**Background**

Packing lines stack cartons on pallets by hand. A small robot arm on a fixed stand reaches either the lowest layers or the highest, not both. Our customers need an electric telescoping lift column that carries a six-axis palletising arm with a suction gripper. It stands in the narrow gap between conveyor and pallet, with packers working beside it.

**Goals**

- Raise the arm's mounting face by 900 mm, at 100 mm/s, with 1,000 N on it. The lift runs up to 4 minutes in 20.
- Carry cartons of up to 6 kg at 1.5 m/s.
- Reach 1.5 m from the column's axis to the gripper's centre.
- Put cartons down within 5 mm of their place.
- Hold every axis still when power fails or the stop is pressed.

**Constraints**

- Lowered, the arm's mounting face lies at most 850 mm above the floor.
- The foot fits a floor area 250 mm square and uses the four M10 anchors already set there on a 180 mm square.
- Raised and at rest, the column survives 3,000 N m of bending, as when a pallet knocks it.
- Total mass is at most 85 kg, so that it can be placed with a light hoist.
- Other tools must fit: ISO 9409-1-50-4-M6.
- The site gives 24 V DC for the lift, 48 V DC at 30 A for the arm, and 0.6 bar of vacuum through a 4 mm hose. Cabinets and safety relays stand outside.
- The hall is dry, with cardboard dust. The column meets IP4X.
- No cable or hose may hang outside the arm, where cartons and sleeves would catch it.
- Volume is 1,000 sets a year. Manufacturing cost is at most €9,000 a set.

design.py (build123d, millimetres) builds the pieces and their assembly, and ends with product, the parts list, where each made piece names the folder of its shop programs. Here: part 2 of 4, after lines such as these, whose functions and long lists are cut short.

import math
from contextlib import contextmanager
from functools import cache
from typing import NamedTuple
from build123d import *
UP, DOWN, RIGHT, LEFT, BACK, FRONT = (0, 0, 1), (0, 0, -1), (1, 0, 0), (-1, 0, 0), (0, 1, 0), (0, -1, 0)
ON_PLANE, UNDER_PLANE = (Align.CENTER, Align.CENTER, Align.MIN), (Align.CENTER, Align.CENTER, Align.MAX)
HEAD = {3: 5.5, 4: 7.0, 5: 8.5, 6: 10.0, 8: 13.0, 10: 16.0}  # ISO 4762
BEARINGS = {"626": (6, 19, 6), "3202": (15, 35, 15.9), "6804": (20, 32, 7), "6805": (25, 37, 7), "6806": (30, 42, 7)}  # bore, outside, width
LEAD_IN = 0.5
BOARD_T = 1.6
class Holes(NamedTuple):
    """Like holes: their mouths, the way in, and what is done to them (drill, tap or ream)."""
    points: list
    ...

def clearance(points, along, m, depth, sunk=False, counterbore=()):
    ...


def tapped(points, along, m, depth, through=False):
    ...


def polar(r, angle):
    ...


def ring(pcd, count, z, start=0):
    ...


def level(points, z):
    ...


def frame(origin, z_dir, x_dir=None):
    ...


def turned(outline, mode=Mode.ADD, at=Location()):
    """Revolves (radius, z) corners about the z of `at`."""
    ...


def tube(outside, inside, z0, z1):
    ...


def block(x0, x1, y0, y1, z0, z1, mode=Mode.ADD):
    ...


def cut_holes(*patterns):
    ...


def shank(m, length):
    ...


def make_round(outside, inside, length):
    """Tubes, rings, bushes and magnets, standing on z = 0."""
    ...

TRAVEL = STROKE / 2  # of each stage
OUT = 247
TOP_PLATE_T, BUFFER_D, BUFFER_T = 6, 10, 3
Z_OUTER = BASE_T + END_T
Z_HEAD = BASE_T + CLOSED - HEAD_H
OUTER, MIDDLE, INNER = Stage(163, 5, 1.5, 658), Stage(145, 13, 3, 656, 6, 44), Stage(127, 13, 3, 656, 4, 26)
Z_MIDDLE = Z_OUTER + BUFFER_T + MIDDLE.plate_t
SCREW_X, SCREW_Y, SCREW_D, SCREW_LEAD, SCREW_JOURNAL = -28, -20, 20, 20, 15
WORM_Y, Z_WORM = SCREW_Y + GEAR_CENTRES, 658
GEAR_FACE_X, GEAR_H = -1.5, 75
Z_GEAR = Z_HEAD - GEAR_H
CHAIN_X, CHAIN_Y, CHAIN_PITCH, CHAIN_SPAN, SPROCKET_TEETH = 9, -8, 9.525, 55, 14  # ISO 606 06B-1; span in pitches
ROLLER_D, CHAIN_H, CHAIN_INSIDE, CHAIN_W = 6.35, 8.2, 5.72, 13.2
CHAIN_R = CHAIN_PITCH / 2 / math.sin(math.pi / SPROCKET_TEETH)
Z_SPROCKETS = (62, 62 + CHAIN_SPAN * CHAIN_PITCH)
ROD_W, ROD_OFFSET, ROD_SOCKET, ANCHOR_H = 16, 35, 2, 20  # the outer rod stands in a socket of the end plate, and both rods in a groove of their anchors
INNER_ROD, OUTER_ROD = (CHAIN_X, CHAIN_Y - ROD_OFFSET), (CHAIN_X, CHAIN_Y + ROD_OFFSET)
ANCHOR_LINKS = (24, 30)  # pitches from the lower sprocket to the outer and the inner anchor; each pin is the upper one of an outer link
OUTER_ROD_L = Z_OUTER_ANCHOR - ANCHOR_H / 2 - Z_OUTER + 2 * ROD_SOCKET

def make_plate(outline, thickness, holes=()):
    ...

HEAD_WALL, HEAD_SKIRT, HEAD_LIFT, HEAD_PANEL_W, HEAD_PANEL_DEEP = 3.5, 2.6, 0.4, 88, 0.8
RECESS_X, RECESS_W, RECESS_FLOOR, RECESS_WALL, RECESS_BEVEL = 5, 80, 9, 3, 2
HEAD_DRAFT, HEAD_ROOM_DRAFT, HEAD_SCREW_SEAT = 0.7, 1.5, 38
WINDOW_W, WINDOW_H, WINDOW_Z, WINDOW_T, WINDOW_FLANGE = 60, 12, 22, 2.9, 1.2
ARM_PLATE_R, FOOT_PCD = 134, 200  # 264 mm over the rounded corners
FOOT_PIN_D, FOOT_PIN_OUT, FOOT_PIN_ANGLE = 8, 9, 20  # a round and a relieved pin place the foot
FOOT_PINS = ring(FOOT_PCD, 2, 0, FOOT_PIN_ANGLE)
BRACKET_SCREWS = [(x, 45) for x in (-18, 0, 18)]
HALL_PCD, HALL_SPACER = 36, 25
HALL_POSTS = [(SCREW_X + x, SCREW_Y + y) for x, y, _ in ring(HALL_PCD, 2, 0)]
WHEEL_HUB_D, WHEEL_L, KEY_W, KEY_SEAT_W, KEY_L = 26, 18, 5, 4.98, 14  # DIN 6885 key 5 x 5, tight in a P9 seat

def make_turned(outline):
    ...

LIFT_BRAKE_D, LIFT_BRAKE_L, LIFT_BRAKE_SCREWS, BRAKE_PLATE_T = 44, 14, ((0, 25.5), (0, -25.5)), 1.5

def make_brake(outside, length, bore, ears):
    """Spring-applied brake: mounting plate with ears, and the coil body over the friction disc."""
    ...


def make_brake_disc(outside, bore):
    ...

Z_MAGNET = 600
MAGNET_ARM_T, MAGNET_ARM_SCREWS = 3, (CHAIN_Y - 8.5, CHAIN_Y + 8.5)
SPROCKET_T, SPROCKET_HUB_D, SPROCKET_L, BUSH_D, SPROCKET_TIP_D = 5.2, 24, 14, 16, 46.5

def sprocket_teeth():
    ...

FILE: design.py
def sprocket_outline(tip=SPROCKET_TIP_D, bore=BUSH_D):
    half = [(bore / 2, SPROCKET_L / 2 - LEAD_IN), (bore / 2 + LEAD_IN, SPROCKET_L / 2), (SPROCKET_HUB_D / 2, SPROCKET_L / 2), (SPROCKET_HUB_D / 2, SPROCKET_T / 2), (tip / 2, SPROCKET_T / 2)]
    return [(r, -z) for r, z in half] + half[::-1]


def make_sprocket():
    teeth = sprocket_teeth()
    with BuildPart() as sprocket:
        turned(sprocket_outline(SPROCKET_TIP_D + 1))
        extrude(teeth, SPROCKET_L, both=True, mode=Mode.INTERSECT)
    return sprocket.part


def make_chain():
    """In its own xy plane: the lower sprocket at the origin, the upper one on +y."""
    span, half = CHAIN_SPAN * CHAIN_PITCH, SPROCKET_TEETH // 2
    side = [(CHAIN_R, k * CHAIN_PITCH) for k in range(CHAIN_SPAN)] + [tuple(Vector(0, span) + Vector(polar(CHAIN_R, 180 * k / half)))[:2] for k in range(half)]
    pins = side + [(-x, span - y) for x, y in side]
    links = [(Vector(a) + Vector(b)) / 2 for a, b in zip(pins, pins[1:] + pins[:1])]
    plate = 1.4
    with BuildPart() as chain:
        for odd in (0, 1):
            with BuildSketch() as plates:
                add([SlotCenterPoint(links[k], pins[k], CHAIN_H, mode=Mode.PRIVATE) for k in range(odd, len(pins), 2)])
            inside = CHAIN_INSIDE / 2 + odd * (plate + 0.2)
            extrude(Pos(0, 0, inside) * plates.sketch, plate)
            extrude(Pos(0, 0, -inside - plate) * plates.sketch, plate)
        with BuildSketch() as rollers:
            with Locations(*pins):
                Circle(ROLLER_D / 2)
        extrude(rollers.sketch, CHAIN_INSIDE / 2 + plate + 1, both=True)
        with Locations((CHAIN_R, ANCHOR_LINKS[0] * CHAIN_PITCH), (-CHAIN_R, ANCHOR_LINKS[1] * CHAIN_PITCH)):
            Cylinder(ANCHOR_PIN / 2 + 0.05, CHAIN_W, mode=Mode.SUBTRACT)
    return chain.part


ANCHOR_W, ANCHOR_FORK, ANCHOR_ROOT, ANCHOR_GROOVE = 20, 14, 7.5, ROD_W + 0.1
ANCHOR_PIN, ANCHOR_PIN_HEAD, CLIP_GROOVE, CLIP_D, CLIP_T = 3.28, 5, 2.3, 6, 0.6  # the pin of chain 06B; DIN 6799 clip
ANCHOR_REACH = ROD_OFFSET - CHAIN_R
ANCHOR_HOLES = [clearance([(0, 0, -ANCHOR_H / 2)], UP, 6, ANCHOR_H - ROD_SOCKET), Holes([(ANCHOR_W / 2, ANCHOR_REACH, 0)], LEFT, 3.3, ANCHOR_W)]
ANCHOR_Y, CLIP_AT = (-7, 18), ANCHOR_W + 0.2


@cache
def anchor_fork():
    with BuildSketch() as fork:
        with Locations((0, ANCHOR_ROOT)):
            RectangleRounded(ANCHOR_FORK, 30, 4.2, align=(Align.CENTER, Align.MIN))
    return fork.sketch


def make_chain_anchor():
    """Screwed to a rod's end, which its groove clocks; its fork takes one pin of the chain."""
    fork, half, top = anchor_fork(), ANCHOR_GROOVE / 2, ANCHOR_H / 2
    with BuildPart() as anchor:
        block(-ANCHOR_W / 2, ANCHOR_W / 2, *ANCHOR_Y, -top, top)
        extrude(fork, ANCHOR_H, both=True, mode=Mode.SUBTRACT)
        with BuildSketch(Plane.XZ):
            side = [(half, top - ROD_SOCKET), (half, top - LEAD_IN), (half + LEAD_IN, top)]
            Polygon(*side, *[(-x, z) for x, z in side[::-1]], align=None)
        extrude(amount=ANCHOR_W, both=True, mode=Mode.SUBTRACT)
        cut_holes(*ANCHOR_HOLES)
    return anchor.part


def make_anchor_pin():
    """The chain maker's extended pin; its head stands on z = 0."""
    r, head, groove, low = ANCHOR_PIN / 2, ANCHOR_PIN_HEAD / 2, CLIP_GROOVE / 2, -CLIP_AT - CLIP_T - 0.05
    return make_turned([(0, 1), (head, 1), (head, 0), (r, 0), (r, -CLIP_AT), (groove, -CLIP_AT), (groove, low), (r, low), (r, low - 1.2), (r - 0.4, low - 1.6), (0, low - 1.6)])


def make_anchor_clip():
    with BuildPart() as clip:
        turned(tube(CLIP_D, CLIP_GROOVE, 0, CLIP_T))
        block(0, CLIP_D, -0.97, 0.97, 0, CLIP_T, Mode.SUBTRACT)
    return clip.part


SWITCH_BOARD_W, SWITCH_BOARD_Z, GUIDE_T = 14, (132, 636), 2
SWITCH_SCREWS = [139 + 120 * k for k in range(5)]
STOP_PIN_D, STOP_PIN_L = 6, 28
Z_STOP_PIN = Z_MIDDLE + TRAVEL + STOP_PIN_D / 2


def rod_holes(length):
    ends = [tapped([(0, 0, 0)], UP, 6, 19), tapped([(0, 0, length)], DOWN, 6, 19)]
    if length == OUTER_ROD_L:
        return ends + [Holes([(ROD_W / 2, 0, Z_STOP_PIN - Z_OUTER + ROD_SOCKET)], LEFT, STOP_PIN_D, ROD_W, "ream")]
    return ends + [tapped([(ROD_W / 2, 0, z - Z_HEAD + length) for z in SWITCH_SCREWS], LEFT, 3, 6)]


def make_rod(length):
    with BuildPart() as rod:
        Box(ROD_W, ROD_W, length, align=ON_PLANE)
        cut_holes(*rod_holes(length))
    return rod.part


# Switch board and guide: y runs up the rod, z away from it
SWITCH_L = SWITCH_BOARD_Z[1] - SWITCH_BOARD_Z[0]
SWITCH_HOLES = [(0, z - SWITCH_BOARD_Z[0]) for z in SWITCH_SCREWS]
SWITCH_SENSORS = [(0, Z_MAGNET - SWITCH_BOARD_Z[0] - down) for down in (0, TRAVEL)]
SWITCH_PLUG = (0, SWITCH_L - 6)
GUIDE_SECTION = [(-9.2, 0), (9.2, 0), (9.2, 4), (7.2, 4), (7.2, GUIDE_T), (-7.2, GUIDE_T), (-7.2, 4), (-9.2, 4)]
GUIDE_HOLES = clearance(level(SWITCH_HOLES, GUIDE_T), DOWN, 3, GUIDE_T)


def make_board_guide():
    with BuildPart() as guide:
        with BuildSketch(Plane.XZ):
            Polygon(*GUIDE_SECTION, align=None)
        extrude(amount=-SWITCH_L)
        cut_holes(GUIDE_HOLES)
    return guide.part


def make_board(outline, screws):
    return make_plate(outline, BOARD_T, [Holes(level(screws, BOARD_T), DOWN, 3.2, BOARD_T)])


def make_switch_board():
    with BuildSketch() as outline:
        Rectangle(SWITCH_BOARD_W, SWITCH_L, align=(Align.CENTER, Align.MIN))
    return make_board(outline.sketch, SWITCH_HOLES)


def make_round_board(outside, inside, screws):
    with BuildSketch() as outline:
        Circle(outside / 2)
        Circle(inside / 2, mode=Mode.SUBTRACT)
    return make_board(outline.sketch, screws)


HALL_BOARD = (45, 23, [(x - SCREW_X, y - SCREW_Y) for x, y in HALL_POSTS])
HALL_MAGNET, HALL_POLES = (38, WHEEL_HUB_D + 0.1, 4), 66  # on its face, read in quadrature: 0.303 mm of lift a count
HALL_LATCH_R, HALL_LATCH_POLES = 16.5, 3.5  # the two latches lie over its track, so many poles apart
MAGNET_ARM_HOLES = [clearance([(y, 0, MAGNET_ARM_T) for y in MAGNET_ARM_SCREWS], DOWN, 3, MAGNET_ARM_T), Holes([(INNER_ROD[1], 0, MAGNET_ARM_T)], DOWN, 6.1, MAGNET_ARM_T)]


@cache
def magnet_arm_outline():
    with BuildSketch() as outline:
        with Locations(((INNER_ROD[1] + MAGNET_ARM_SCREWS[1]) / 2, 0)):
            SlotCenterToCenter(MAGNET_ARM_SCREWS[1] - INNER_ROD[1], 12)
    return outline.sketch


def make_magnet_arm():
    return make_plate(magnet_arm_outline(), MAGNET_ARM_T, MAGNET_ARM_HOLES)


# Controller on its heat-spreading bracket, whose z = 0 is the underside of the top plate
BRACKET_T, BRACKET_R, BRACKET_W, BRACKET_L, BRACKET_Y = 3, 3, 60, 230, (39.5, 57)
CONTROLLER_W, CONTROLLER_L, CONTROLLER_TOP, CONTROLLER_GAP = 68, 174, -10, 3
CONTROLLER_SCREWS = [(x, y) for y in (6, 87, 168) for x in (-24, 24)]
CONTROLLER_PLUGS = {"power": (-24, 62), "signal": (-27, 104), "network": (-27, 124), "light": (-27, 139), "hall": (-27, 152), "motor": (25, 28), "sensors": (27, 73), "brake": (27, 100), "switch": (27, 112),
                    "resistor": (-11, 5.5)}
CONTROLLER = frame((0, BRACKET_Y[1] - BRACKET_T - CONTROLLER_GAP, CONTROLLER_TOP - CONTROLLER_L), FRONT, RIGHT)
PAD_W, PAD_Y, PAD_T = 40, (16, 48), 3.5  # the board squeezes it by a seventh
# Lowering the rated load gives back 57 W for 9 s; the chopper burns up to 78 W at 28 V in this resistor
RESISTOR_L, RESISTOR_D, RESISTOR_W, RESISTOR_FOOT_T, RESISTOR_LUG, RESISTOR_SCREWS = 50, 16, 29, 2, 8, ((19.85, 10.7), (-19.85, -10.7))
RESISTOR = frame((0, BRACKET_Y[1] - BRACKET_T, RESISTOR_W / 2 + 3 - BRACKET_L), FRONT, RIGHT)
RESISTOR_HOLES = tapped([tuple((RESISTOR * Pos(p)).position) for p in RESISTOR_SCREWS], BACK, 3, BRACKET_T, through=True)
BRACKET_HOLES = [tapped(level(BRACKET_SCREWS, 0), DOWN, 3, BRACKET_T, through=True),
                 Holes([(x, BRACKET_Y[1], CONTROLLER_TOP - CONTROLLER_L + y) for x, y in CONTROLLER_SCREWS], FRONT, 4.2, BRACKET_T), RESISTOR_HOLES]


def make_controller_bracket():
    tip, back = BRACKET_Y
    with BuildPart() as bracket:
        with BuildSketch(Plane.YZ) as section:
            Polygon((tip, 0), (back, 0), (back, -BRACKET_L), (back - BRACKET_T, -BRACKET_L), (back - BRACKET_T, -BRACKET_T), (tip, -BRACKET_T), align=None)
            fillet(section.vertices().sort_by_distance((back, 0))[0], BRACKET_R + BRACKET_T)
            fillet(section.vertices().sort_by_distance((back - BRACKET_T, -BRACKET_T))[0], BRACKET_R)
        extrude(amount=BRACKET_W / 2, both=True)
        cut_holes(*BRACKET_HOLES)
    return bracket.part


def make_braking_resistor():
    with BuildPart() as resistor:
        Box(RESISTOR_L, RESISTOR_D - 1.5, RESISTOR_D, align=ON_PLANE)
        with BuildSketch():
            with Locations(*RESISTOR_SCREWS):
                Rectangle(10, RESISTOR_W - 2 * RESISTOR_SCREWS[0][1])
                Circle(1.6, mode=Mode.SUBTRACT)
        extrude(amount=RESISTOR_FOOT_T)
        with Locations((0, 0, RESISTOR_D / 2)):
            Cylinder(1, RESISTOR_L + 2 * RESISTOR_LUG, rotation=(0, 90, 0))
    return resistor.part


def make_controller_board():
    with BuildSketch() as outline:
        Rectangle(CONTROLLER_W, CONTROLLER_L, align=(Align.CENTER, Align.MIN))
    return make_board(outline.sketch, CONTROLLER_SCREWS)


def make_thermal_pad():
    with BuildPart() as pad:
        block(-PAD_W / 2, PAD_W / 2, *PAD_Y, -CONTROLLER_GAP, PAD_T - CONTROLLER_GAP)
    return pad.part


def make_buffer():
    with BuildPart() as buffer:
        Cone(0.42 * BUFFER_D, BUFFER_D / 2, BUFFER_T, align=UNDER_PLANE)
    return buffer.part


# ---------------------------------------------------------------- Arm. In a joint, z runs from the output face toward the cap and x toward the branch.
FOOT_H, SHOULDER_H, SHOULDER_OFFSET, UPPER_ARM, FOREARM = 57, 125, 112, 820, 790
WRIST_REACH, WRIST_STUB, WRIST_DROP = 97, 48, 83
SHOULDER_LEAN, FOREARM_RISE = 25, 11
GAP, GAP_RING_T, PILOT_L, OUTPUT_SCREWS, SPIGOT_L = 1, 1.2, 3, 8, 42  # the felt ring is squeezed into the gap


class Barrel(NamedTuple):
    """The outside of a joint, and the tube end that meets it."""
    seam_d: float
    middle_d: float
    end_d: float
    branch_z: float
    cap_z: float
    length: float
    wall: float
    tube_d: float
    tube_from: float
    cuff_from: float
    cuff_to: float
    tube_screws: int


class Gearing(NamedTuple):
    """A strain wave unit with its crossed roller bearing"""
    size: int
    ratio: int
    output_d: float
    pilot_d: float
    output_pcd: float
    output_m: int
    dowel_d: float
    wall: float  # of the link that is screwed to the output
    body_d: float
    flange_d: float
    flange_z: float  # its back, which seats in the housing
    pcd: float
    case_m: int
    case_screws: int
    ring_t: float  # of the housing, behind the flange
    face_z: float  # where the motor seats


class Motor(NamedTuple):
    """A frameless motor with its shaft, brake and board"""
    stator_d: float
    stack: float
    rotor_d: float
    sleeve_d: float
    sleeve_l: float
    shield_t: float
    bearing: str
    tie_m: int
    tie_l: float
    duct_d: float
    brake_d: float
    post_pcd: float
    post_l: float
    lead_d: float  # of the three phases together


class Loom(NamedTuple):
    """Loose cores, which twist in a duct as a jacketed cable can't, and the side-entry plug that they end in"""
    cores: tuple  # supply, return and data pair: diameter, and how far outward of the plug's middle each goes in
    pitch: float
    pins_y: float
    rear_y: float  # of the mated plug
    height: float  # above the board


class Driver(NamedTuple):
    """A driver board. Its two bus plugs lie on top, at plus and minus `plug_x`, with their mouths toward +y"""
    name: str
    d: float
    plug_x: float
    drop_y: float  # where the cores to the branch go down past the board
    motor_r: float  # of the motor's plug, under the board
    track_r: float  # of the output encoder: between the two tracks of its ring
    duct_loom: Loom
    link_loom: Loom


class Size(NamedTuple):
    name: str
    barrel: Barrel
    gear: Gearing
    motor: Motor
    driver: Driver


HEAVY_LOOM = Loom(((3.5, 3.6), (3.5, -3.6), (2.5, -12)), 4, -10, 18.5, 4.3)  # 4 mm2 in an XT60 plug, the pair in a JST GH
LIGHT_LOOM = Loom(((1.8, 2.2), (1.8, 0), (2.2, -2.2)), 2.2, -5, 13, 4)  # 0.75 mm2 and the pair in a Micro-Fit 2 x 2
# Stretched out with 6 kg the arm asks 290 N m of the shoulder, and tilts the base's bearing as much; size 40 bears 480 N m of tilt
LARGE = Size("Large", Barrel(159, 155, 144, 74, 144, 152, 5, 138, 82, 33, 102, 8),
             Gearing(40, 120, 96, 50, 70, 8, 6, 12, 127, 146, 16, 137, 5, 16, 16, 56),
             Motor(102, 26, 70, 118, 42, 5, "6806", 4, 60, 22, 80, 94, 22, 7.3),
             Driver("Arm driver board", 108, 40, 33, 47, 24.3, HEAVY_LOOM, HEAVY_LOOM))
MEDIUM = Size("Medium", Barrel(122, 117, 105, 66, 124, 134, 4.5, 109, 66, 19, 96, 8),
              Gearing(25, 120, 62, 36, 50, 6, 4, 10, 86, 107, 14, 96, 5, 8, 13, 44),
              Motor(70, 22, 48, 83, 34, 5, "6805", 3, 50, 18, 56, 75, 22, 5.4),
              Driver("Elbow driver board", 84, 28, 30.5, 37, 13.5, LIGHT_LOOM, HEAVY_LOOM))
SMALL = Size("Small", Barrel(97, 94.5, 86, 52, 99, 108, 4, 88, 55, 15, 83, 6),
             Gearing(17, 100, 50, 30, 41, 4, 3, 8, 63, 79, 11, 71, 4, 6, 11, 34),
             Motor(50, 14, 34, 61, 24, 4, "6804", 3, 40, 14, 39, 55.5, 18, 3.2),
             Driver("Wrist driver board", 62, 22, 26.5, 24.5, 11.25, LIGHT_LOOM, LIGHT_LOOM))
CASE_SCREW_L, OUTPUT_SCREW_L = {LARGE: 20, MEDIUM: 16, SMALL: 12}, {LARGE: 25, MEDIUM: 20, SMALL: 16}
SEAL_T, SEAL_D = 4, {18: 24, 19: 27, 22: 28, 24: 32, 26: 34, 29: 38}  # slim lip seals: shaft, outside
SHIELD_PILOT, BEARING_SHOULDER, END_PLAY, WAVE_L, DUCT_WALL, DUCT_MOUTH = 2, 1.5, 0.2, 12, 0.5, (0.25, 0.8)
ENCODER_GAP, OUTPUT_RING_T, OUTPUT_RING_GAP, MOTOR_RING_W, MOTOR_RING_GAP = 6, 2.5, 1.3, 2.5, 2  # the gaps are to the board; its chips are 0.9 high
MOTOR_POLES = 14  # of each joint's motor and of its encoder ring
PEG_Y, BRAKE_PLUG_ANGLE = 5.8, 125  # the peg of a Micro-Fit 43045 lies this far before the middle of its pins


def rear_z(size):
    return size.gear.face_z + 2 * size.motor.shield_t + size.motor.sleeve_l


def board_z(size):
    return rear_z(size) + BRAKE_PLATE_T + size.motor.post_l


def brake_top(size):
    return board_z(size) - ENCODER_GAP


def shaft_end_d(size):
    return BEARINGS[size.motor.bearing][0] - 1


def nose_d(size):
    return size.motor.duct_d + 4


def wave_z(size):
    return size.gear.face_z - SEAL_T - 1 - WAVE_L


def nose_seal_z(size):
    return wave_z(size) - 3 - SEAL_T


def shaft_middle_d(size):
    bore, outside, _ = BEARINGS[size.motor.bearing]
    return round(2 * bore + 0.5 * (outside - bore)) / 2


def output_points(size, z=0):
    return ring(size.gear.output_pcd, OUTPUT_SCREWS, z, 180 / OUTPUT_SCREWS)


def case_points(size, z):
    return ring(size.gear.pcd, size.gear.case_screws, z, 180 / size.gear.case_screws)


def tie_points(size, z):
    return ring((size.motor.stator_d + size.motor.sleeve_d) / 2, 4, z, 45)


def post_points(size, z=0):
    return ring(size.motor.post_pcd, 3, z, 90)


def lead_notch(size):
    """The motor's lead is laid into it from the side, with its plug on: its width, and the radius of its inner end."""
    width = math.ceil(size.motor.lead_d + 0.5)
    return width, (size.motor.stator_d - width) / 2 - 1.5


def reducer_threads(size):
    g = size.gear
    return tapped(output_points(size), UP, g.output_m, 2 * g.output_m + 2), tapped(tie_points(size, g.face_z), DOWN, size.motor.tie_m, 11)


def race_outline(size, play):
    r, low, high = size.gear.output_d / 2 + play, 0.3 * size.gear.flange_z - play, size.gear.flange_z + play
    return [(r, low), (r + 3, low), (r + 3, high), (r, high)]


@cache
def make_reducer_case(size):
    g, bore = size.gear, size.gear.output_d / 2 + 0.05
    front, rim = GAP + 1 + g.case_m, g.face_z + SHIELD_PILOT
    body, seat = g.body_d / 2 - 0.03, size.motor.sleeve_d / 2 + 0.02
    with BuildPart() as case:
        turned([(bore, GAP + 1), *race_outline(size, 0.05), (bore, g.face_z), (seat, g.face_z), (seat, rim), (body - LEAD_IN, rim), (body, rim - LEAD_IN), (body, g.flange_z),
                (g.flange_d / 2, g.flange_z), (g.flange_d / 2, front), (body, front), (body, GAP + 1)])
        cut_holes(clearance(case_points(size, front), UP, g.case_m, g.flange_z - front), reducer_threads(size)[1])
    return case.part


@cache
def make_reducer_output(size):
    g, duct, seal, seat = size.gear, size.motor.duct_d / 2 + 0.03, SEAL_D[nose_d(size)] / 2, nose_seal_z(size)
    r, pilot, floor = g.output_d / 2, g.pilot_d / 2 - 0.015, seat + SEAL_T
    with BuildPart() as output:
        turned([(duct, -PILOT_L), (pilot - LEAD_IN, -PILOT_L), (pilot, LEAD_IN - PILOT_L), (pilot, 0), (r, 0), *race_outline(size, 0), (r, g.face_z - 1), (r - 0.8, g.face_z - 1), (r - 0.8, floor),
                (seal, floor), (seal, seat), (seal - 1.5, seat), (seal - 1.5, seat - 1), (duct, seat - 1)])
        cut_holes(reducer_threads(size)[0], Holes([(g.output_pcd / 2, 0, 0)], UP, g.dowel_d, 6, through=False))
    return output.part


def make_wave_generator(size):
    r, bore = size.gear.output_d / 2 - 0.9, shaft_end_d(size) / 2
    return make_turned([(bore, 0), (r - LEAD_IN, 0), (r, LEAD_IN), (r, WAVE_L), (bore + LEAD_IN, WAVE_L), (bore, WAVE_L - LEAD_IN)])


@cache
def make_lip_seal(shaft):
    """Its back stands on z = 0, and its lip points at the grease."""
    r, out = shaft / 2, SEAL_D[shaft] / 2 + 0.2
    return make_turned([(r + 0.4, 0), (out, 0), (out, SEAL_T), (out - 0.9, SEAL_T), (out - 0.9, 1), (r + 1.2, 1), (r + 0.9, 3.2), (r - 0.3, 2.6)])


def shield_outline(size, front=False):
    """z = 0 is the outer face; the pilot and the bearing's hub point into the motor. The front shield has a boss for its lip seal."""
    m, (_, seat_d, width), seal = size.motor, BEARINGS[size.motor.bearing], SEAL_D[shaft_end_d(size)] / 2
    r, pilot, seat, hub = m.sleeve_d / 2, m.stator_d / 2 - 0.02, seat_d / 2 + 0.01, BEARING_SHOULDER + width
    step = m.shield_t + SHIELD_PILOT
    boss = [(seat - 1.3, 1), (seal - 1.5, 1), (seal - 1.5, 0), (seal, 0), (seal, LEAD_IN - SEAL_T), (seal + LEAD_IN, -SEAL_T), (seal + 3, -SEAL_T), (seal + 3, 0)]
    return [*(boss if front else [(seat - 1.3, 0)]), (r - LEAD_IN, 0), (r, LEAD_IN), (r, m.shield_t), (pilot, m.shield_t), (pilot, step - LEAD_IN), (pilot - LEAD_IN, step), (seat + 2.5, step), (seat + 2.5, hub),
            (seat + LEAD_IN, hub), (seat, hub - LEAD_IN), (seat, BEARING_SHOULDER), (seat - 1.3, BEARING_SHOULDER)]


def shield_holes(size):
    """For the ties, and in the rear shield for the posts."""
    m = size.motor
    return [clearance(tie_points(size, 0), UP, m.tie_m, m.shield_t), tapped(post_points(size), UP, 3, m.shield_t + SHIELD_PILOT * (m.post_pcd < m.stator_d), through=True)]


@cache
def make_front_shield(size):
    """The lid of the reducer's grease room, bedded in flange sealant; its only holes lie outside that room."""
    with BuildPart() as shield:
        turned(shield_outline(size, front=True))
        cut_holes(shield_holes(size)[0])
    return shield.part


@cache
def make_end_shield(size):
    width, r = lead_notch(size)
    with BuildPart() as shield:
        turned(shield_outline(size))
        cut_holes(*shield_holes(size))
        with BuildSketch():
            SlotCenterPoint((0, -size.motor.sleeve_d / 2), (0, -r), width)
        extrude(amount=size.motor.shield_t + SHIELD_PILOT, mode=Mode.SUBTRACT)
    return shield.part


def sleeve_outline(size):
    m = size.motor
    r, bore, seat = m.sleeve_d / 2, m.stator_d / 2, (m.sleeve_l - m.stack) / 2
    return [(bore + 0.3, 0), (r, 0), (r, m.sleeve_l), (bore + 0.3, m.sleeve_l), (bore, m.sleeve_l - 0.3), (bore, seat), (bore - 0.8, seat), (bore - 0.8, SHIELD_PILOT + 0.5), (bore, SHIELD_PILOT + 0.5), (bore, 0.3)]


def sleeve_holes(size):
    return clearance(tie_points(size, size.motor.sleeve_l), DOWN, size.motor.tie_m, size.motor.sleeve_l)


@cache
def make_motor_sleeve(size):
    with BuildPart() as sleeve:
        turned(sleeve_outline(size))
        cut_holes(sleeve_holes(size))
    return sleeve.part


@cache
def make_stator(size):
    """About its own middle: the iron stack and the two winding heads."""
    m = size.motor
    r, bore, heads = m.stator_d / 2 - 0.025, m.rotor_d / 2 + 0.5, m.sleeve_l / 2 - SHIELD_PILOT - 1
    half = [(bore, m.stack / 2), (bore + 1.5, m.stack / 2), (bore + 1.5, heads), (r - 1.8, heads), (r - 1.8, m.stack / 2), (r, m.stack / 2)]
    return make_turned(half + [(x, -z) for x, z in half[::-1]])


def make_rotor(size):
    return make_round(size.motor.rotor_d, shaft_middle_d(size) + 0.05, size.motor.stack)


def bearing_z(size):
    return size.gear.face_z + BEARING_SHOULDER, rear_z(size) - BEARING_SHOULDER - BEARINGS[size.motor.bearing][2]


def shaft_outline(size):
    bore, _, width = BEARINGS[size.motor.bearing]
    hole, end, journal, middle = size.motor.duct_d / 2 + 0.5, shaft_end_d(size) / 2 + 0.015, bore / 2 + 0.005, shaft_middle_d(size) / 2
    nose, z0, seat, z1, (front, rear) = nose_d(size) / 2, nose_seal_z(size) - 0.2, wave_z(size), brake_top(size), bearing_z(size)
    return [(hole, z0), (nose - 0.5, z0), (nose, z0 + 1.5), (nose, seat - 1.5), (end, seat), (end, front - 2.5), (journal, front - 1), (journal, front + width),
            (middle, front + width), (middle, rear - END_PLAY), (journal, rear - END_PLAY),
            (journal, rear + width - 0.5), (end, rear + width + 1), (end, z1 - 0.4), (end - 0.4, z1), (hole, z1)]


def make_rotor_shaft(size):
    return make_turned(shaft_outline(size))


def duct_length(size):
    return board_z(size) - OUTPUT_RING_GAP + PILOT_L


def duct_outline(size):
    r, bore, length = size.motor.duct_d / 2, size.motor.duct_d / 2 - DUCT_WALL, duct_length(size)
    return [(bore + DUCT_MOUTH[0], length), (bore, length - DUCT_MOUTH[1]), (bore, DUCT_MOUTH[1]), (bore + DUCT_MOUTH[0], 0), (r, 0), (r, length)]


def make_cable_duct(size):
    """Turns with the output, and keeps the harness off the rotor shaft; its mouths are eased and polished. A plug passes it, before the hose goes in."""
    return make_turned(duct_outline(size))


def encoder_radii(size):
    """The rim of the output ring, and the middle of the motor ring, which runs round it."""
    rim = size.driver.track_r + 3.75
    return rim, rim + 2.5 + MOTOR_RING_W / 2


@cache
def make_motor_encoder_ring(size):
    """A ring with the motor's poles on its face, on a steel dish that reaches out under the output ring; z = 0 is the shaft's end."""
    r, middle, top = shaft_end_d(size) / 2 + 0.04, encoder_radii(size)[1], ENCODER_GAP - MOTOR_RING_GAP
    near, far = middle - MOTOR_RING_W / 2, middle + MOTOR_RING_W / 2
    return make_turned([(r, -5), (r + 2, -5), (r + 2, 0.5), (far, 0.5), (far, top), (near, top), (near, 1.5), (r - 0.6, 1.5), (r - 0.6, 0), (r, 0)])


def make_output_encoder_ring(size):
    """Two tracks of fine poles, one pair apart, give the angle within the turn; a gauge sets its height as it is bonded."""
    return make_round(2 * encoder_radii(size)[0], size.motor.duct_d + 0.06, OUTPUT_RING_T)


def make_joint_brake(size):
    return make_brake(size.motor.brake_d, brake_top(size) - rear_z(size), shaft_end_d(size), tuple(p[:2] for p in post_points(size)))


def make_joint_brake_disc(size):
    return make_brake_disc(size.motor.brake_d, shaft_end_d(size))


def driver_board(size):
    """Its diameter, its hole and its screws."""
    return size.driver.d, size.motor.duct_d, [p[:2] for p in post_points(size)]


def bus_plugs(size):
    """The loom and the place of the plug toward the duct, and of that toward the branch."""
    d = size.driver
    return [(loom, (side * d.plug_x, loom.pins_y)) for side, loom in ((-1, d.duct_loom), (1, d.link_loom))]


def driver_notch(size):
    """The corner of the cut-out through which thick cores go down to the branch."""
    loom = size.driver.link_loom
    return (size.driver.plug_x - 16, loom.rear_y - 0.5) if loom is HEAVY_LOOM else None


def make_driver_board(size):
    outside, inside, screws = driver_board(size)
    with BuildSketch() as outline:
        Circle(outside / 2)
        Circle(inside / 2, mode=Mode.SUBTRACT)
        if driver_notch(size):
            with Locations(driver_notch(size)):
                RectangleRounded(outside, outside, 3, align=(Align.MIN, Align.MIN), mode=Mode.SUBTRACT)
    pegs = [(x, y + PEG_Y) for loom, (x, y) in bus_plugs(size) if loom is LIGHT_LOOM]
    return make_plate(outline.sketch, BOARD_T, [Holes(level(points, BOARD_T), DOWN, d, BOARD_T) for points, d in ((screws, 3.2), (pegs, 3)) if points])


def brake_plug(size):
    return polar(size.driver.d / 2 - 6.5, BRAKE_PLUG_ANGLE)


def gap_ring(size):
    return (SMALL.barrel.tube_d if size is SMALL else size.barrel.seam_d - 3), size.gear.flange_d + 2


def make_gap_ring(size):
    return make_round(*gap_ring(size), GAP_RING_T)


# Housings: sand castings with a seat for a reducer's case (motor end) or a wall for its output (link end)
def barrel_r(b, z):
    """The barrel narrows along one curve from its seam to its cap."""
    known = [(0, b.seam_d), (b.branch_z, b.middle_d), (b.cap_z, b.end_d)]
    return sum(d / 2 * math.prod((z - other) / (at - other) for other, _ in known if other != at) for at, d in known)


def curved(before, arc, after, mode=Mode.ADD, at=Location()):
    """Revolves an outline of straight corners, then one arc through three points, then straight corners again."""
    with BuildSketch(Plane(at * Plane.XZ.location)) as section:
        with BuildLine():
            Polyline(arc[2], *after, *before, arc[0])
            ThreePointArc(*arc)
        make_face()
    revolve(section.sketch, Axis(at), mode=mode)


def barrel_arc(b, z0, z1, grow=0):
    return [(barrel_r(b, z) + grow, z) for z in (z0, (z0 + z1) / 2, z1)]


def branch(b):
    return frame((0, 0, b.branch_z), RIGHT, UP)


def spigot_d(b):
    return b.tube_d - 7


def spigot_bore(b):
    return spigot_d(b) - 11


def cap_seat_d(cap):
    return cap.d - 7


class Cap(NamedTuple):
    d: float
    rise: float
    edge: float  # how far the rounded edge reaches in


CAPS = {size: Cap(size.barrel.end_d, size.barrel.length - size.barrel.cap_z, edge) for size, edge in ((LARGE, 10), (MEDIUM, 10), (SMALL, 9))}
CAP_DISH = 1.2
BASE_CAP, WRIST_CAP = Cap(92, 5.5, 8), Cap(57, 5.5, 8)  # over the screws of the next joint
CAP_WALL, CAP_BLEND, CAP_LAND, CAP_SKIRT, CAP_GROOVE, CAP_GROOVE_DEEP, CAP_SEAT_L = 2.2, 2, 1.2, 3, (7, 9.5), 0.8, 8
FINGER_W, FINGER_T, FINGER_L, FINGER_SLOT, BARB, PRY_NOTCH = 7, 1.3, 9.4, 1, 0.5, (6, 2, 0.6)


def floor_z(size, motor):
    return size.gear.flange_z + size.gear.ring_t if motor else size.gear.wall + 1.5


def case_holes(size):
    g = size.gear
    return tapped(case_points(size, g.flange_z), UP, g.case_m, g.ring_t, through=True)


def wall_holes(size):
    g = size.gear
    return [clearance(output_points(size), UP, g.output_m, g.wall + 0.5), Holes([(g.output_pcd / 2, 0, 0)], UP, g.dowel_d + 0.03, g.wall + 0.5, "ream")]


def placed(holes, at):
    return holes._replace(points=[tuple((at * Pos(p)).position) for p in holes.points], along=tuple(Axis(at * frame((0, 0, 0), holes.along)).direction))


def recess_d(size):
    return size.gear.flange_d + 1.5


def wall_seat_d(size):
    return size.gear.output_pcd + HEAD[size.gear.output_m] + 2


def motor_end(size, at=Location()):
    g, bore = size.gear, size.gear.body_d / 2
    turned([(0, 0), (recess_d(size) / 2, 0), (recess_d(size) / 2, g.flange_z), (bore + LEAD_IN, g.flange_z), (bore, g.flange_z + LEAD_IN), (bore, floor_z(size, True) + 1), (0, floor_z(size, True) + 1)], Mode.SUBTRACT, at)
    cut_holes(placed(case_holes(size), at))


def link_end(size, at=Location()):
    g, bore = size.gear, size.gear.pilot_d / 2
    turned([(0, 0), (bore + LEAD_IN, 0), (bore, LEAD_IN), (bore, g.wall), (wall_seat_d(size) / 2, g.wall), (wall_seat_d(size) / 2, g.wall + 2), (0, g.wall + 2)], Mode.SUBTRACT, at)
    cut_holes(*[placed(h, at) for h in wall_holes(size)])


def cap_end(cap, at):
    """The seat of a cap with the groove for its barbs; z points out of the housing."""
    r, (near, far) = cap_seat_d(cap) / 2, CAP_GROOVE
    turned([(0, 0), (r + LEAD_IN, 0), (r, -LEAD_IN), (r, -near), (r + CAP_GROOVE_DEEP, -near), (r + CAP_GROOVE_DEEP, -far), (r, -far), (r, -CAP_SEAT_L - 4), (0, -CAP_SEAT_L - 4)], Mode.SUBTRACT, at)


def tube_screw_s(b):
    return b.tube_from + (b.cuff_to - b.tube_from) / 2 - 1


def radial_holes(b, r, z, make):
    return [make([(*polar(r, angle), z)], (*polar(-1, angle), 0)) for angle in ((k + 0.5) * 360 / b.tube_screws for k in range(b.tube_screws))]


def spigot_holes(b):
    return [placed(h, branch(b)) for h in radial_holes(b, spigot_d(b) / 2, tube_screw_s(b), lambda p, way: tapped(p, way, 5, 7, through=True))]


@cache
def barrel_room(size, motor, branch_bore, branch_to, stock=0):
    """The hollow of a barrel and its branch; `stock` is left in the cap's seat."""
    b, floor, seat = size.barrel, floor_z(size, motor), cap_seat_d(CAPS[size]) / 2 - 0.2
    with BuildPart() as room:
        turned(tube(branch_bore, 0, 0, branch_to), at=branch(b))
        turned(tube(b.seam_d - 2, 0, 0, floor + 0.5), Mode.SUBTRACT)
        curved([(0, floor), (barrel_r(b, floor) - b.wall - 3, floor)], barrel_arc(b, floor + 3, b.cap_z - CAP_SEAT_L - 4, -b.wall), [(seat, b.cap_z - CAP_SEAT_L), (seat - stock, b.cap_z - CAP_SEAT_L + 0.5), (seat - stock, b.cap_z), (0, b.cap_z)])
    return room.part


def make_tube_housing(size, motor=True):
    """The barrel at an end of the upper arm or the forearm, with a spigot for the tube."""
    b, z0 = size.barrel, GAP * motor
    tip, spigot = b.tube_from + SPIGOT_L, spigot_d(b) / 2 - 0.04
    room = barrel_room(size, motor, spigot_bore(b), tip)
    with BuildPart() as housing:
        curved([(0, z0)], barrel_arc(b, z0, b.cap_z), [(0, b.cap_z)])
        turned([(0, 0), (b.tube_d / 2, 0), (b.tube_d / 2, b.tube_from), (spigot, b.tube_from), (spigot, tip - 1), (spigot - 1, tip), (0, tip)], at=branch(b))
        add(room, mode=Mode.SUBTRACT)
        (motor_end if motor else link_end)(size)
        cap_end(CAPS[size], Pos(0, 0, b.cap_z))
        cut_holes(*spigot_holes(b))
    return housing.part


WRIST_MOTOR = frame((WRIST_REACH, 0, SMALL.barrel.branch_z), LEFT, UP)
WRIST_BRANCH_BORE = SMALL.barrel.tube_d - 2 * SMALL.barrel.wall


def make_wrist_housing():
    """Turns on the forearm; its branch holds the motor of the second wrist joint."""
    b = SMALL.barrel
    room = barrel_room(SMALL, False, WRIST_BRANCH_BORE, WRIST_REACH - floor_z(SMALL, True))
    with BuildPart() as housing:
        curved([(0, 0)], barrel_arc(b, 0, b.cap_z), [(0, b.cap_z)])
        turned(tube(b.tube_d, 0, 0, WRIST_REACH - GAP), at=branch(b))
        add(room, mode=Mode.SUBTRACT)
        link_end(SMALL)
        motor_end(SMALL, WRIST_MOTOR)
        cap_end(CAPS[SMALL], Pos(0, 0, b.cap_z))
    return housing.part


class Bend(NamedTuple):
    """An upright barrel, closed on top, with a stub for the next joint's output and a cap opposite to it."""
    size: Size
    d: float
    stub_d: float
    stub_z: float
    stub_l: float
    dome_from: float
    top: float
    cap: Cap
    cap_x: float


BASE = Bend(LARGE, 158, 152, SHOULDER_H, SHOULDER_OFFSET, 194, 222, BASE_CAP, 80)
KNUCKLE = Bend(SMALL, 92, 90, WRIST_DROP, WRIST_STUB, WRIST_DROP - 8, WRIST_DROP + 46, WRIST_CAP, 41)


def stub_end(bend):
    return frame((bend.stub_l, 0, bend.stub_z), LEFT, UP)

def bend_cap(bend):
    return frame((-bend.cap_x, 0, bend.stub_z), LEFT, UP)


def bend_body(bend, inset, z0, stub_from):
    r, rise = bend.d / 2 - inset, bend.top - bend.dome_from - inset
    with BuildSketch(Plane.XZ.rotated((0, 0, 90))) as section:
        with BuildLine():
            Polyline((0, bend.dome_from + rise), (0, z0), (r, z0), (r, bend.dome_from))
            EllipticalCenterArc((0, bend.dome_from), r, rise, start_angle=0, arc_size=90)
        make_face()
    revolve(section.sketch, Axis.Z)
    turned(tube(bend.stub_d - 2 * inset, 0, stub_from, bend.stub_l), at=stub_end(bend) * Rot(0, 0, 180))


@cache
def bend_skin(bend):
    with BuildPart() as skin:
        bend_body(bend, 0, GAP, 0)
        turned(tube(bend.cap.d + 4, 0, -bend.cap_x, 0), at=bend_cap(bend))
    return skin.part


@cache
def bend_room(bend, stock=0):
    """The hollow, and the opening under the cap; `stock` is left in the cap's seat."""
    with BuildPart() as room:
        bend_body(bend, bend.size.barrel.wall, floor_z(bend.size, True), floor_z(bend.size, False))
        turned(tube(bend.cap.d + 5, 0, -CAP_SEAT_L, 20), Mode.SUBTRACT, bend_cap(bend))
        turned([(0, 0), (cap_seat_d(bend.cap) / 2 - 0.2 - stock, 0), (cap_seat_d(bend.cap) / 2 - 0.2 - stock, -CAP_SEAT_L), (cap_seat_d(bend.cap) / 2 - 0.2, -CAP_SEAT_L - 4),
                (cap_seat_d(bend.cap) / 2 - 0.2, -bend.cap_x / 2), (0, -bend.cap_x / 2)], at=bend_cap(bend))
    return room.part


def make_bend_housing(bend):
    skin, room = bend_skin(bend), bend_room(bend)
    with BuildPart() as housing:
        add(skin)
        add(room, mode=Mode.SUBTRACT)
        turned(tube(bend.cap.d + 1, 0, 0, 10), Mode.SUBTRACT, bend_cap(bend))
        motor_end(bend.size)
        link_end(bend.size, stub_end(bend))
        cap_end(bend.cap, bend_cap(bend))
    return housing.part


def cap_face(cap):
    """From the crest of its rim down into its shallow dish."""
    return [(cap.d / 2 - cap.edge, cap.rise), (cap.d / 2 - 1.6 * cap.edge, cap.rise - CAP_DISH), (0, cap.rise - CAP_DISH)]


def cap_inside(cap):
    r = cap_seat_d(cap) / 2 - 1.9
    return [(0, -CAP_SKIRT), (r + 0.15, -CAP_SKIRT), (r, 0.5), (r - 1.2, cap.rise - CAP_WALL - 2), *[(x, z - CAP_WALL) for x, z in cap_face(cap)]]


def behind_finger(cap, width, out):
    """The room from the back of a cap's finger outward, along x."""
    back = cap_seat_d(cap) / 2 - 0.1 - FINGER_T
    with BuildPart() as room:
        with BuildSketch(Plane.XZ):
            Polygon((back, 0), (back + 0.1, -FINGER_L), (out, -FINGER_L), (out, 0), align=None)
        extrude(amount=width / 2, both=True)
    return room.part


def pry_notch(cap):
    width, deep, high = PRY_NOTCH
    with BuildPart() as notch:
        with BuildSketch():
            with Locations(polar(cap.d / 2, -45)):
                Rectangle(2 * deep, width, rotation=-45)
        extrude(amount=high, taper=10)
    return notch.part


@cache
def make_cap(cap):
    """A skirt centres it, and four barbed fingers snap into the housing's groove: 25 N on, 70 N off by a blade in the notch."""
    r, seat, near = cap.d / 2, cap_seat_d(cap) / 2, CAP_GROOVE[0]
    skirt, notch, room = seat - 0.1, pry_notch(cap), behind_finger(cap, FINGER_W, cap.d)
    with BuildPart() as finger:
        turned([(0, 0), (skirt, 0), (skirt, 0.05 - near), (seat + BARB, -near - 0.45), (seat + BARB, -near - 0.9), (skirt, -FINGER_L), (0, -FINGER_L)], at=Rot(0, 0, 180))
        add(room, mode=Mode.INTERSECT)
    with BuildPart() as piece:
        with BuildSketch(Plane.XZ) as section:
            with BuildLine():
                Polyline(*cap_face(cap), *cap_inside(cap)[:0:-1], (skirt - 0.2, -CAP_SKIRT), (skirt - 0.1, 0), (r, 0), (r - 0.05, CAP_LAND))
                ThreePointArc((r - 0.05, CAP_LAND), (r - 0.33 * cap.edge, CAP_LAND + 0.67 * (cap.rise - CAP_LAND)), cap_face(cap)[0])
            make_face()
            fillet([section.vertices().sort_by_distance(corner)[0] for corner in cap_inside(cap)[3:5]], CAP_BLEND)
        revolve(axis=Axis.Z)
        with PolarLocations(seat, 4):
            Box(8, FINGER_W + 2 * FINGER_SLOT, CAP_SKIRT, align=UNDER_PLANE, mode=Mode.SUBTRACT)
        add([Rot(0, 0, 90 * k) * finger.part for k in range(4)])
        add(notch, mode=Mode.SUBTRACT)
    return piece.part


CUFF_T, CUFF_SLIT, CUFF_BEAD = 2.2, 1.2, (2, 4, 0.7)  # the bead lies this far from the cuff's end, and is this high


def cuff_outline(b, end, bead):
    r, (near, far, high) = b.tube_d / 2 + 0.05, CUFF_BEAD
    beads = [(r, end - near), (r - high, end - near - 0.3), (r - high, end - far + 0.3), (r, end - far)] * bead
    return [(r, b.cuff_from), (r + CUFF_T, b.cuff_from), (r + CUFF_T, end - 0.5), (r + CUFF_T - 0.5, end), (r, end), *beads]


@cache
def barrel_clearance(b):
    with BuildPart() as body:
        curved([(0, -5)], barrel_arc(b, -5, b.length + 5, 0.2), [(0, b.length + 5)])
    return body.part


@cache
def make_cuff(b, slit=True):
    """Slit rubber cuff, bonded over the screws of a tube's end and placed by its bead; whole, it is the bumper sleeve of the wrist."""
    barrel = barrel_clearance(b)
    with BuildPart() as cuff:
        turned(cuff_outline(b, b.cuff_to if slit else WRIST_REACH - GAP, slit), at=branch(b) * Rot(0, 0, 180))
        add(barrel, mode=Mode.SUBTRACT)
        if slit:
            far = b.branch_z * (b is SMALL.barrel)  # the slit lies at the back
            block(0, b.cuff_to + 1, -CUFF_SLIT / 2, CUFF_SLIT / 2, far, far + b.branch_z, Mode.SUBTRACT)
    return cuff.part


class Link(NamedTuple):
    wide: Barrel
    narrow: Barrel
    centres: float

    @property
    def length(self):
        return self.centres - self.wide.tube_from - self.narrow.tube_from


UPPER_LINK, FORE_LINK = Link(LARGE.barrel, MEDIUM.barrel, UPPER_ARM), Link(MEDIUM.barrel, SMALL.barrel, FOREARM)
TUBE_SEAT_L, TUBE_WALL = SPIGOT_L + 2, 3.6


def tube_outside(link, grooves=True):
    """From the wide end to the narrow one."""
    def end(b):
        r, cuff, (near, far, high) = b.tube_d / 2, b.cuff_to - b.tube_from, CUFF_BEAD
        return [(r, 0), *[(r, cuff - far), (r - high, cuff - far), (r - high, cuff - near), (r, cuff - near)] * grooves, (r, cuff)]
    return end(link.wide) + [(r, link.length - z) for r, z in end(link.narrow)[::-1]]


def tube_cored(link):
    """The cast inside, between the two bored seats."""
    (r0, z0), (r1, z1) = tube_outside(link, False)[1:3]
    return [(r0 + (r1 - r0) * (z - z0) / (z1 - z0) - TUBE_WALL, z) for z in (TUBE_SEAT_L + 6, link.length - TUBE_SEAT_L - 6)]


def tube_seat(b):
    r = spigot_d(b) / 2
    return [(r + LEAD_IN, 0), (r, LEAD_IN), (r, TUBE_SEAT_L), (r - 1.5, TUBE_SEAT_L)]


def tube_holes(link):
    sunk = lambda p, way: clearance(p, way, 5, 4.5, sunk=True)
    return [h for b, z in ((link.wide, tube_screw_s(link.wide) - link.wide.tube_from), (link.narrow, link.length - tube_screw_s(link.narrow) + link.narrow.tube_from))
            for h in radial_holes(b, b.tube_d / 2 - 0.3, z, sunk)]


def make_arm_tube(link):
    """The peak torque bends it with 13 N/mm2, even where the core has shifted by 1 mm."""
    inside = tube_seat(link.wide) + tube_cored(link) + [(r, link.length - z) for r, z in tube_seat(link.narrow)[::-1]]
    with BuildPart() as piece:
        turned(tube_outside(link) + inside[::-1])
        cut_holes(*tube_holes(link))
    return piece.part


FOOT_D, FOOT_SOLE_D, FOOT_TOP_D, FOOT_RIM, FOOT_SEAT, FOOT_ROOM = 232, 225, 160, (7, 14), 12, (160, 112)
FOOT_DECK = FOOT_H - LARGE.gear.wall
FOOT_MATE = Pos(0, 0, FOOT_H) * Rot(180, 0, 0)
FOOT_BOLT_HOLES = clearance(ring(FOOT_PCD, 4, FOOT_H, 45), DOWN, 10, FOOT_H, counterbore=(26, FOOT_H - FOOT_SEAT))
FOOT_PORT_Y, FOOT_PORT_Z, FOOT_PORT_W, FOOT_PORT_FLOOR, FOOT_SOCKET_X, FOOT_INLET_X = 84, 27, 66, 12, 14, -16  # sockets for the arm's cable and the vacuum
PORT_L = (20, 16)
FOOT_PIN_HOLES = Holes(FOOT_PINS, UP, FOOT_PIN_D + 0.03, FOOT_PIN_OUT + 1, "ream", False)
FOOT_PORTS = [tapped([(x, FOOT_PORT_Y, FOOT_PORT_Z)], FRONT, m, 26, through=True) for x, m in ((FOOT_SOCKET_X, 20), (FOOT_INLET_X, 12))]


def foot_outside():
    return [(FOOT_SOLE_D / 2, 0), (FOOT_D / 2, FOOT_RIM[0]), (FOOT_D / 2, FOOT_RIM[1]), (FOOT_TOP_D / 2, FOOT_H)]


def foot_bore():
    r = LARGE.gear.pilot_d / 2
    return [(r + LEAD_IN, FOOT_H), (r, FOOT_H - LEAD_IN), (r, FOOT_DECK)]


def foot_holes():
    return [FOOT_BOLT_HOLES, *[placed(h, FOOT_MATE) for h in wall_holes(LARGE)], FOOT_PIN_HOLES]


@cache
def port_bay():
    with BuildSketch() as bay:
        with Locations((0, FOOT_PORT_Y)):
            RectangleRounded(FOOT_PORT_W, FOOT_PORT_W, 9.5, align=(Align.CENTER, Align.MIN))
    return bay.sketch


def make_foot():
    bay = port_bay()
    with BuildPart() as foot:
        turned([*foot_outside(), *foot_bore(), (FOOT_ROOM[1] / 2, FOOT_DECK), (FOOT_ROOM[0] / 2, 0)])
        extrude(Pos(0, 0, FOOT_PORT_FLOOR) * bay, FOOT_H, mode=Mode.SUBTRACT)
        cut_holes(*foot_holes()[:-1], FOOT_PIN_HOLES._replace(kind="drill"), *FOOT_PORTS)  # the pins' holes end in the drill's point
    return foot.part


def make_port(d, length):
    """Screw-in panel socket or bulkhead fitting: its hexagon stands on z = 0."""
    with BuildPart() as port:
        turned([*shank(d, length), (d / 2, 10), (0, 10)])
        with BuildSketch():
            RegularPolygon(d / 2 + 1.5, 6, major_radius=False)
        extrude(amount=4)
        turned(tube(d - 4, 0, 2, 10), Mode.SUBTRACT)
    return port.part


# Tool flange (spigot, holes and centre bore of ISO 9409-1-50-4-M6) and suction gripper; z points to the load
FLANGE_D, FLANGE_H, FLANGE_PCD, FLANGE_CENTRE_D, FLANGE_CENTRE_L, FLANGE_PIN, FLANGE_BORE = 88, 32, 50, 31.5, 7, 6, 16
FLANGE_SPIGOT_D, FLANGE_SPIGOT_L, PILOT_STUB_D, GRIPPER_PILOT_L = 63, 6, 12, 5
FLANGE_BAND = (14, 1.5)  # the band next to the knuckle: its height, and how far it stands out
GRIPPER_TURN = 45
CUP_R, TIP_R, WAIST_R, LID_T, GRIPPER_T, CHANNEL_W, CHANNEL_DEEP = 85, 19, 54, 4, 6, 4, 2
HOLDER_D, HOLDER_H, HOLDER_BORE, CUP_D, CUP_H = 26, 12, 2.5, 32, 10
CUP_POINTS = ring(2 * CUP_R, 4, 0)
GRIPPER_SCREWS = ring(FLANGE_PCD, 4, 0, 45)


def flange_outline():
    pilot, centre, r = SMALL.gear.pilot_d / 2, FLANGE_CENTRE_D / 2, FLANGE_D / 2
    spigot, shoulder, floor, (band, step) = FLANGE_SPIGOT_D / 2, FLANGE_H - FLANGE_SPIGOT_L, FLANGE_H - FLANGE_CENTRE_L, FLANGE_BAND
    return [(pilot + LEAD_IN, 0), (r - LEAD_IN, 0), (r, LEAD_IN), (r, band), (r - step, band + step), (r - step, shoulder - 1), (r - step - 1, shoulder), (spigot, shoulder), (spigot, FLANGE_H - LEAD_IN), (spigot - LEAD_IN, FLANGE_H),
            (centre + LEAD_IN, FLANGE_H), (centre, FLANGE_H - LEAD_IN), (centre, floor), (FLANGE_BORE / 2, floor),
            (FLANGE_BORE / 2, PILOT_L + 1), (pilot, PILOT_L + 1), (pilot, LEAD_IN)]


FLANGE_HOLES = {"tool": [clearance(output_points(SMALL, FLANGE_H), DOWN, SMALL.gear.output_m, FLANGE_H, counterbore=(7.5, FLANGE_H - SMALL.gear.wall)),
                         tapped([(x, y, FLANGE_H) for x, y, _ in GRIPPER_SCREWS], DOWN, 6, 12), Holes([(FLANGE_PCD / 2, 0, FLANGE_H)], DOWN, FLANGE_PIN, 7, "ream", False)],
                "joint": [wall_holes(SMALL)[1]._replace(depth=6, through=False)]}


def make_tool_flange():
    with BuildPart() as flange:
        turned(flange_outline())
        cut_holes(*FLANGE_HOLES["tool"], *FLANGE_HOLES["joint"])
    return flange.part


@cache
def gripper_outline():
    with BuildSketch() as outline:
        with BuildLine():
            for k in range(4):
                tip = lambda corner, angle: Vector(polar(CUP_R, 90 * corner)) + Vector(polar(TIP_R, 90 * corner + angle))
                ThreePointArc(tip(k, -70), tip(k, 0), tip(k, 70))
                ThreePointArc(tip(k, 70), polar(WAIST_R + 8, 90 * k + 45), tip(k + 1, -70))
        make_face()
    return outline.sketch


LID_HOLES = [clearance([(x, y, LID_T) for x, y, _ in GRIPPER_SCREWS], DOWN, 6, LID_T),
             Holes([(0, 0, LID_T)], DOWN, PILOT_STUB_D, LID_T, "ream"), Holes([(FLANGE_PCD / 2, 0, LID_T)], DOWN, FLANGE_PIN, LID_T, "ream")]
GRIPPER_HOLES = [clearance([(x, y, GRIPPER_T) for x, y, _ in GRIPPER_SCREWS], DOWN, 6, GRIPPER_T, sunk=True), tapped([(x, y, GRIPPER_T) for x, y, _ in CUP_POINTS], DOWN, 5, GRIPPER_T, through=True)]


def make_gripper_lid():
    return make_plate(gripper_outline(), LID_T, LID_HOLES)


def gripper_pilot_outline():
    r, stub = FLANGE_CENTRE_D / 2 - 0.02, PILOT_STUB_D / 2 - 0.02
    return [(0, -GRIPPER_PILOT_L), (r - LEAD_IN, -GRIPPER_PILOT_L), (r, LEAD_IN - GRIPPER_PILOT_L), (r, 0), (stub, 0), (stub, LID_T - LEAD_IN), (stub - LEAD_IN, LID_T), (0, LID_T)]


GRIPPER_PILOT_HOLES = tapped([(0, 0, -GRIPPER_PILOT_L)], UP, 5, GRIPPER_PILOT_L + LID_T, through=True)


def make_gripper_pilot():
    """Bonded airtight into the lid, it centres the gripper in the flange and takes the hose nipple"""
    with BuildPart() as pilot:
        turned(gripper_pilot_outline())
        cut_holes(GRIPPER_PILOT_HOLES)
    return pilot.part


def make_gripper_plate():
    """Two crossed channels under the lid lead the vacuum to the four cups"""
    outline = gripper_outline()
    with BuildPart() as plate:
        extrude(outline, GRIPPER_T)
        with BuildSketch():
            for turn in (0, 90):
                SlotCenterToCenter(2 * CUP_R, CHANNEL_W, rotation=turn)
        extrude(amount=CHANNEL_DEEP, mode=Mode.SUBTRACT)
        cut_holes(*GRIPPER_HOLES)
    return plate.part


STUD_L, NIPPLE_H = 4, 9  # ISO 16030 M5 studs


def make_cup_holder():
    r, bore = HOLDER_D / 2, HOLDER_BORE / 2
    with BuildPart() as holder:
        barb = [(4, HOLDER_H), (4, HOLDER_H + 3.5), (5, HOLDER_H + 3.5), (3.6, HOLDER_H + 5.5), (bore, HOLDER_H + 5.5)]
        curved([(bore, -STUD_L), (2.5, -STUD_L), (2.5, 0)], [(r - 2, 0), (r, HOLDER_H / 2), (r - 4, HOLDER_H)], barb)
    return holder.part


def make_suction_cup():
    r = CUP_D / 2
    return make_turned([(3.9, 0), (9, 0), (11.5, 2.5), (9, 5), (r, CUP_H - 1), (r, CUP_H), (r - 0.5, CUP_H), (5.2, 6), (5.2, 3.5), (3.9, 3.5)])


def make_nipple():
    """Its barb swivels, so that the last joint doesn't wring the hose; drawn in one with its stud"""
    return make_turned([(1.1, -STUD_L), (2.5, -STUD_L), (2.5, 0), (4, 0), (4, 3), (1.4, 3), (1.4, NIPPLE_H - 2), (1.8, NIPPLE_H - 2), (1.3, NIPPLE_H), (1.1, NIPPLE_H)])


# ---------------------------------------------------------------- Where each copy sits, and the order in which it goes in
COPIES, JOINS, SCREWS = {}, [], {}  # piece: the body and place of each copy; joined pairs; the kinds of screw
GROUPS, STEPS = [], [[]]
FLIP, HERE = Rot(180, 0, 0), Location()
RAISED, LIFTED = Pos(0, 0, OUT), Pos(0, 0, 2 * OUT)  # the middle and the inner stage
SCREW_KINDS = {"Cap screw": "ISO4762", "Sunk screw": "ISO10642", "Button screw": "ISO7380"}


def way(at, local=UP):
    return [round(v, 6) + 0 for v in Axis(at * frame((0, 0, 0), local)).direction]


def spot(at, local=(0, 0, 0)):
    return [round(v, 3) + 0 for v in (at * Pos(local)).position]


def name(piece, body, *places):
    known = COPIES.setdefault(piece, [])
    known += [(body, at) for at in places]
    return [f"{piece}-{k + 1}" for k in range(len(known) - len(places), len(known))]


def step(copies, side=None, travel=0, **more):
    STEPS[-1].append({"put": copies, **({"from": side, "travel": travel} if side else {}), **more})


def fit(piece, body, at, side=None, travel=0, join=None, **more):
    """Puts one copy in from `side`, a direction in its own frame; `join` is the copy that holds it, and how."""
    copy, = name(piece, body, at)
    step([copy], side and way(at, side), travel, **more)
    if join:
        JOINS.append([copy, *join])
    return copy


def screw_name(kind, m, length, lock=True):
    piece = f"{kind} M{m}x{length}" + ", thread lock" * lock
    SCREWS[piece] = f"{SCREW_KINDS[kind]} M{m}x{length}"
    return piece


def fasten(kind, m, length, body, at, places, deep=0, lock=True):
    """`deep`: how far below the outside the heads lie. Thread lock is left off where it would touch plastics or a board."""
    step(name(screw_name(kind, m, length, lock), body, *[at * seat for seat in places]), way(at * places[0]), length + 2 + deep)


def fit_bearing(size, at, side, travel, shaft, housing):
    """`shaft` and `housing` are the bodies that carry its rings."""
    rings = name(f"Bearing {size} inner ring", shaft, at) + name(f"Bearing {size} outer ring", housing, at)
    step(rings, way(at, side), travel)
    return rings


@contextmanager
def bench(group, side=None, travel=0, **more):
    """What is fitted within is built aside, and then goes in as one."""
    STEPS.append([])
    yield
    GROUPS.append({"group": group, "steps": STEPS.pop()})
    step(["@" + group], side, travel, **more)


TOP = LIFTED * Pos(0, 0, Z_HEAD)
GEAR = LIFTED * Pos(0, 0, Z_GEAR)
SPINDLE = LIFTED * Pos(SCREW_X, SCREW_Y) * Rot(0, 0, 90)
MOTOR = LIFTED * frame((GEAR_FACE_X, WORM_Y, Z_WORM), RIGHT, FRONT)
WORM = MOTOR * FLIP
CARRIER = RAISED * Pos(0, 0, Z_MIDDLE)
SPROCKETS = [RAISED * frame((CHAIN_X, CHAIN_Y, z), RIGHT, BACK) for z in Z_SPROCKETS]
GUIDE = LIFTED * frame((INNER_ROD[0] + ROD_W / 2, INNER_ROD[1], SWITCH_BOARD_Z[0]), RIGHT, BACK)
HALL = TOP * Pos(SCREW_X, SCREW_Y, -HALL_SPACER - BOARD_T)
PANEL = TOP * frame((RECESS_X, 0, 0), RIGHT, BACK)
WINDOW = TOP * Pos(0, HEAD_WALL - INNER.width / 2, TOP_PLATE_T) * Rot(-HEAD_ROOM_DRAFT, 0, 0) * frame((0, 0, WINDOW_Z - TOP_PLATE_T), FRONT, RIGHT)
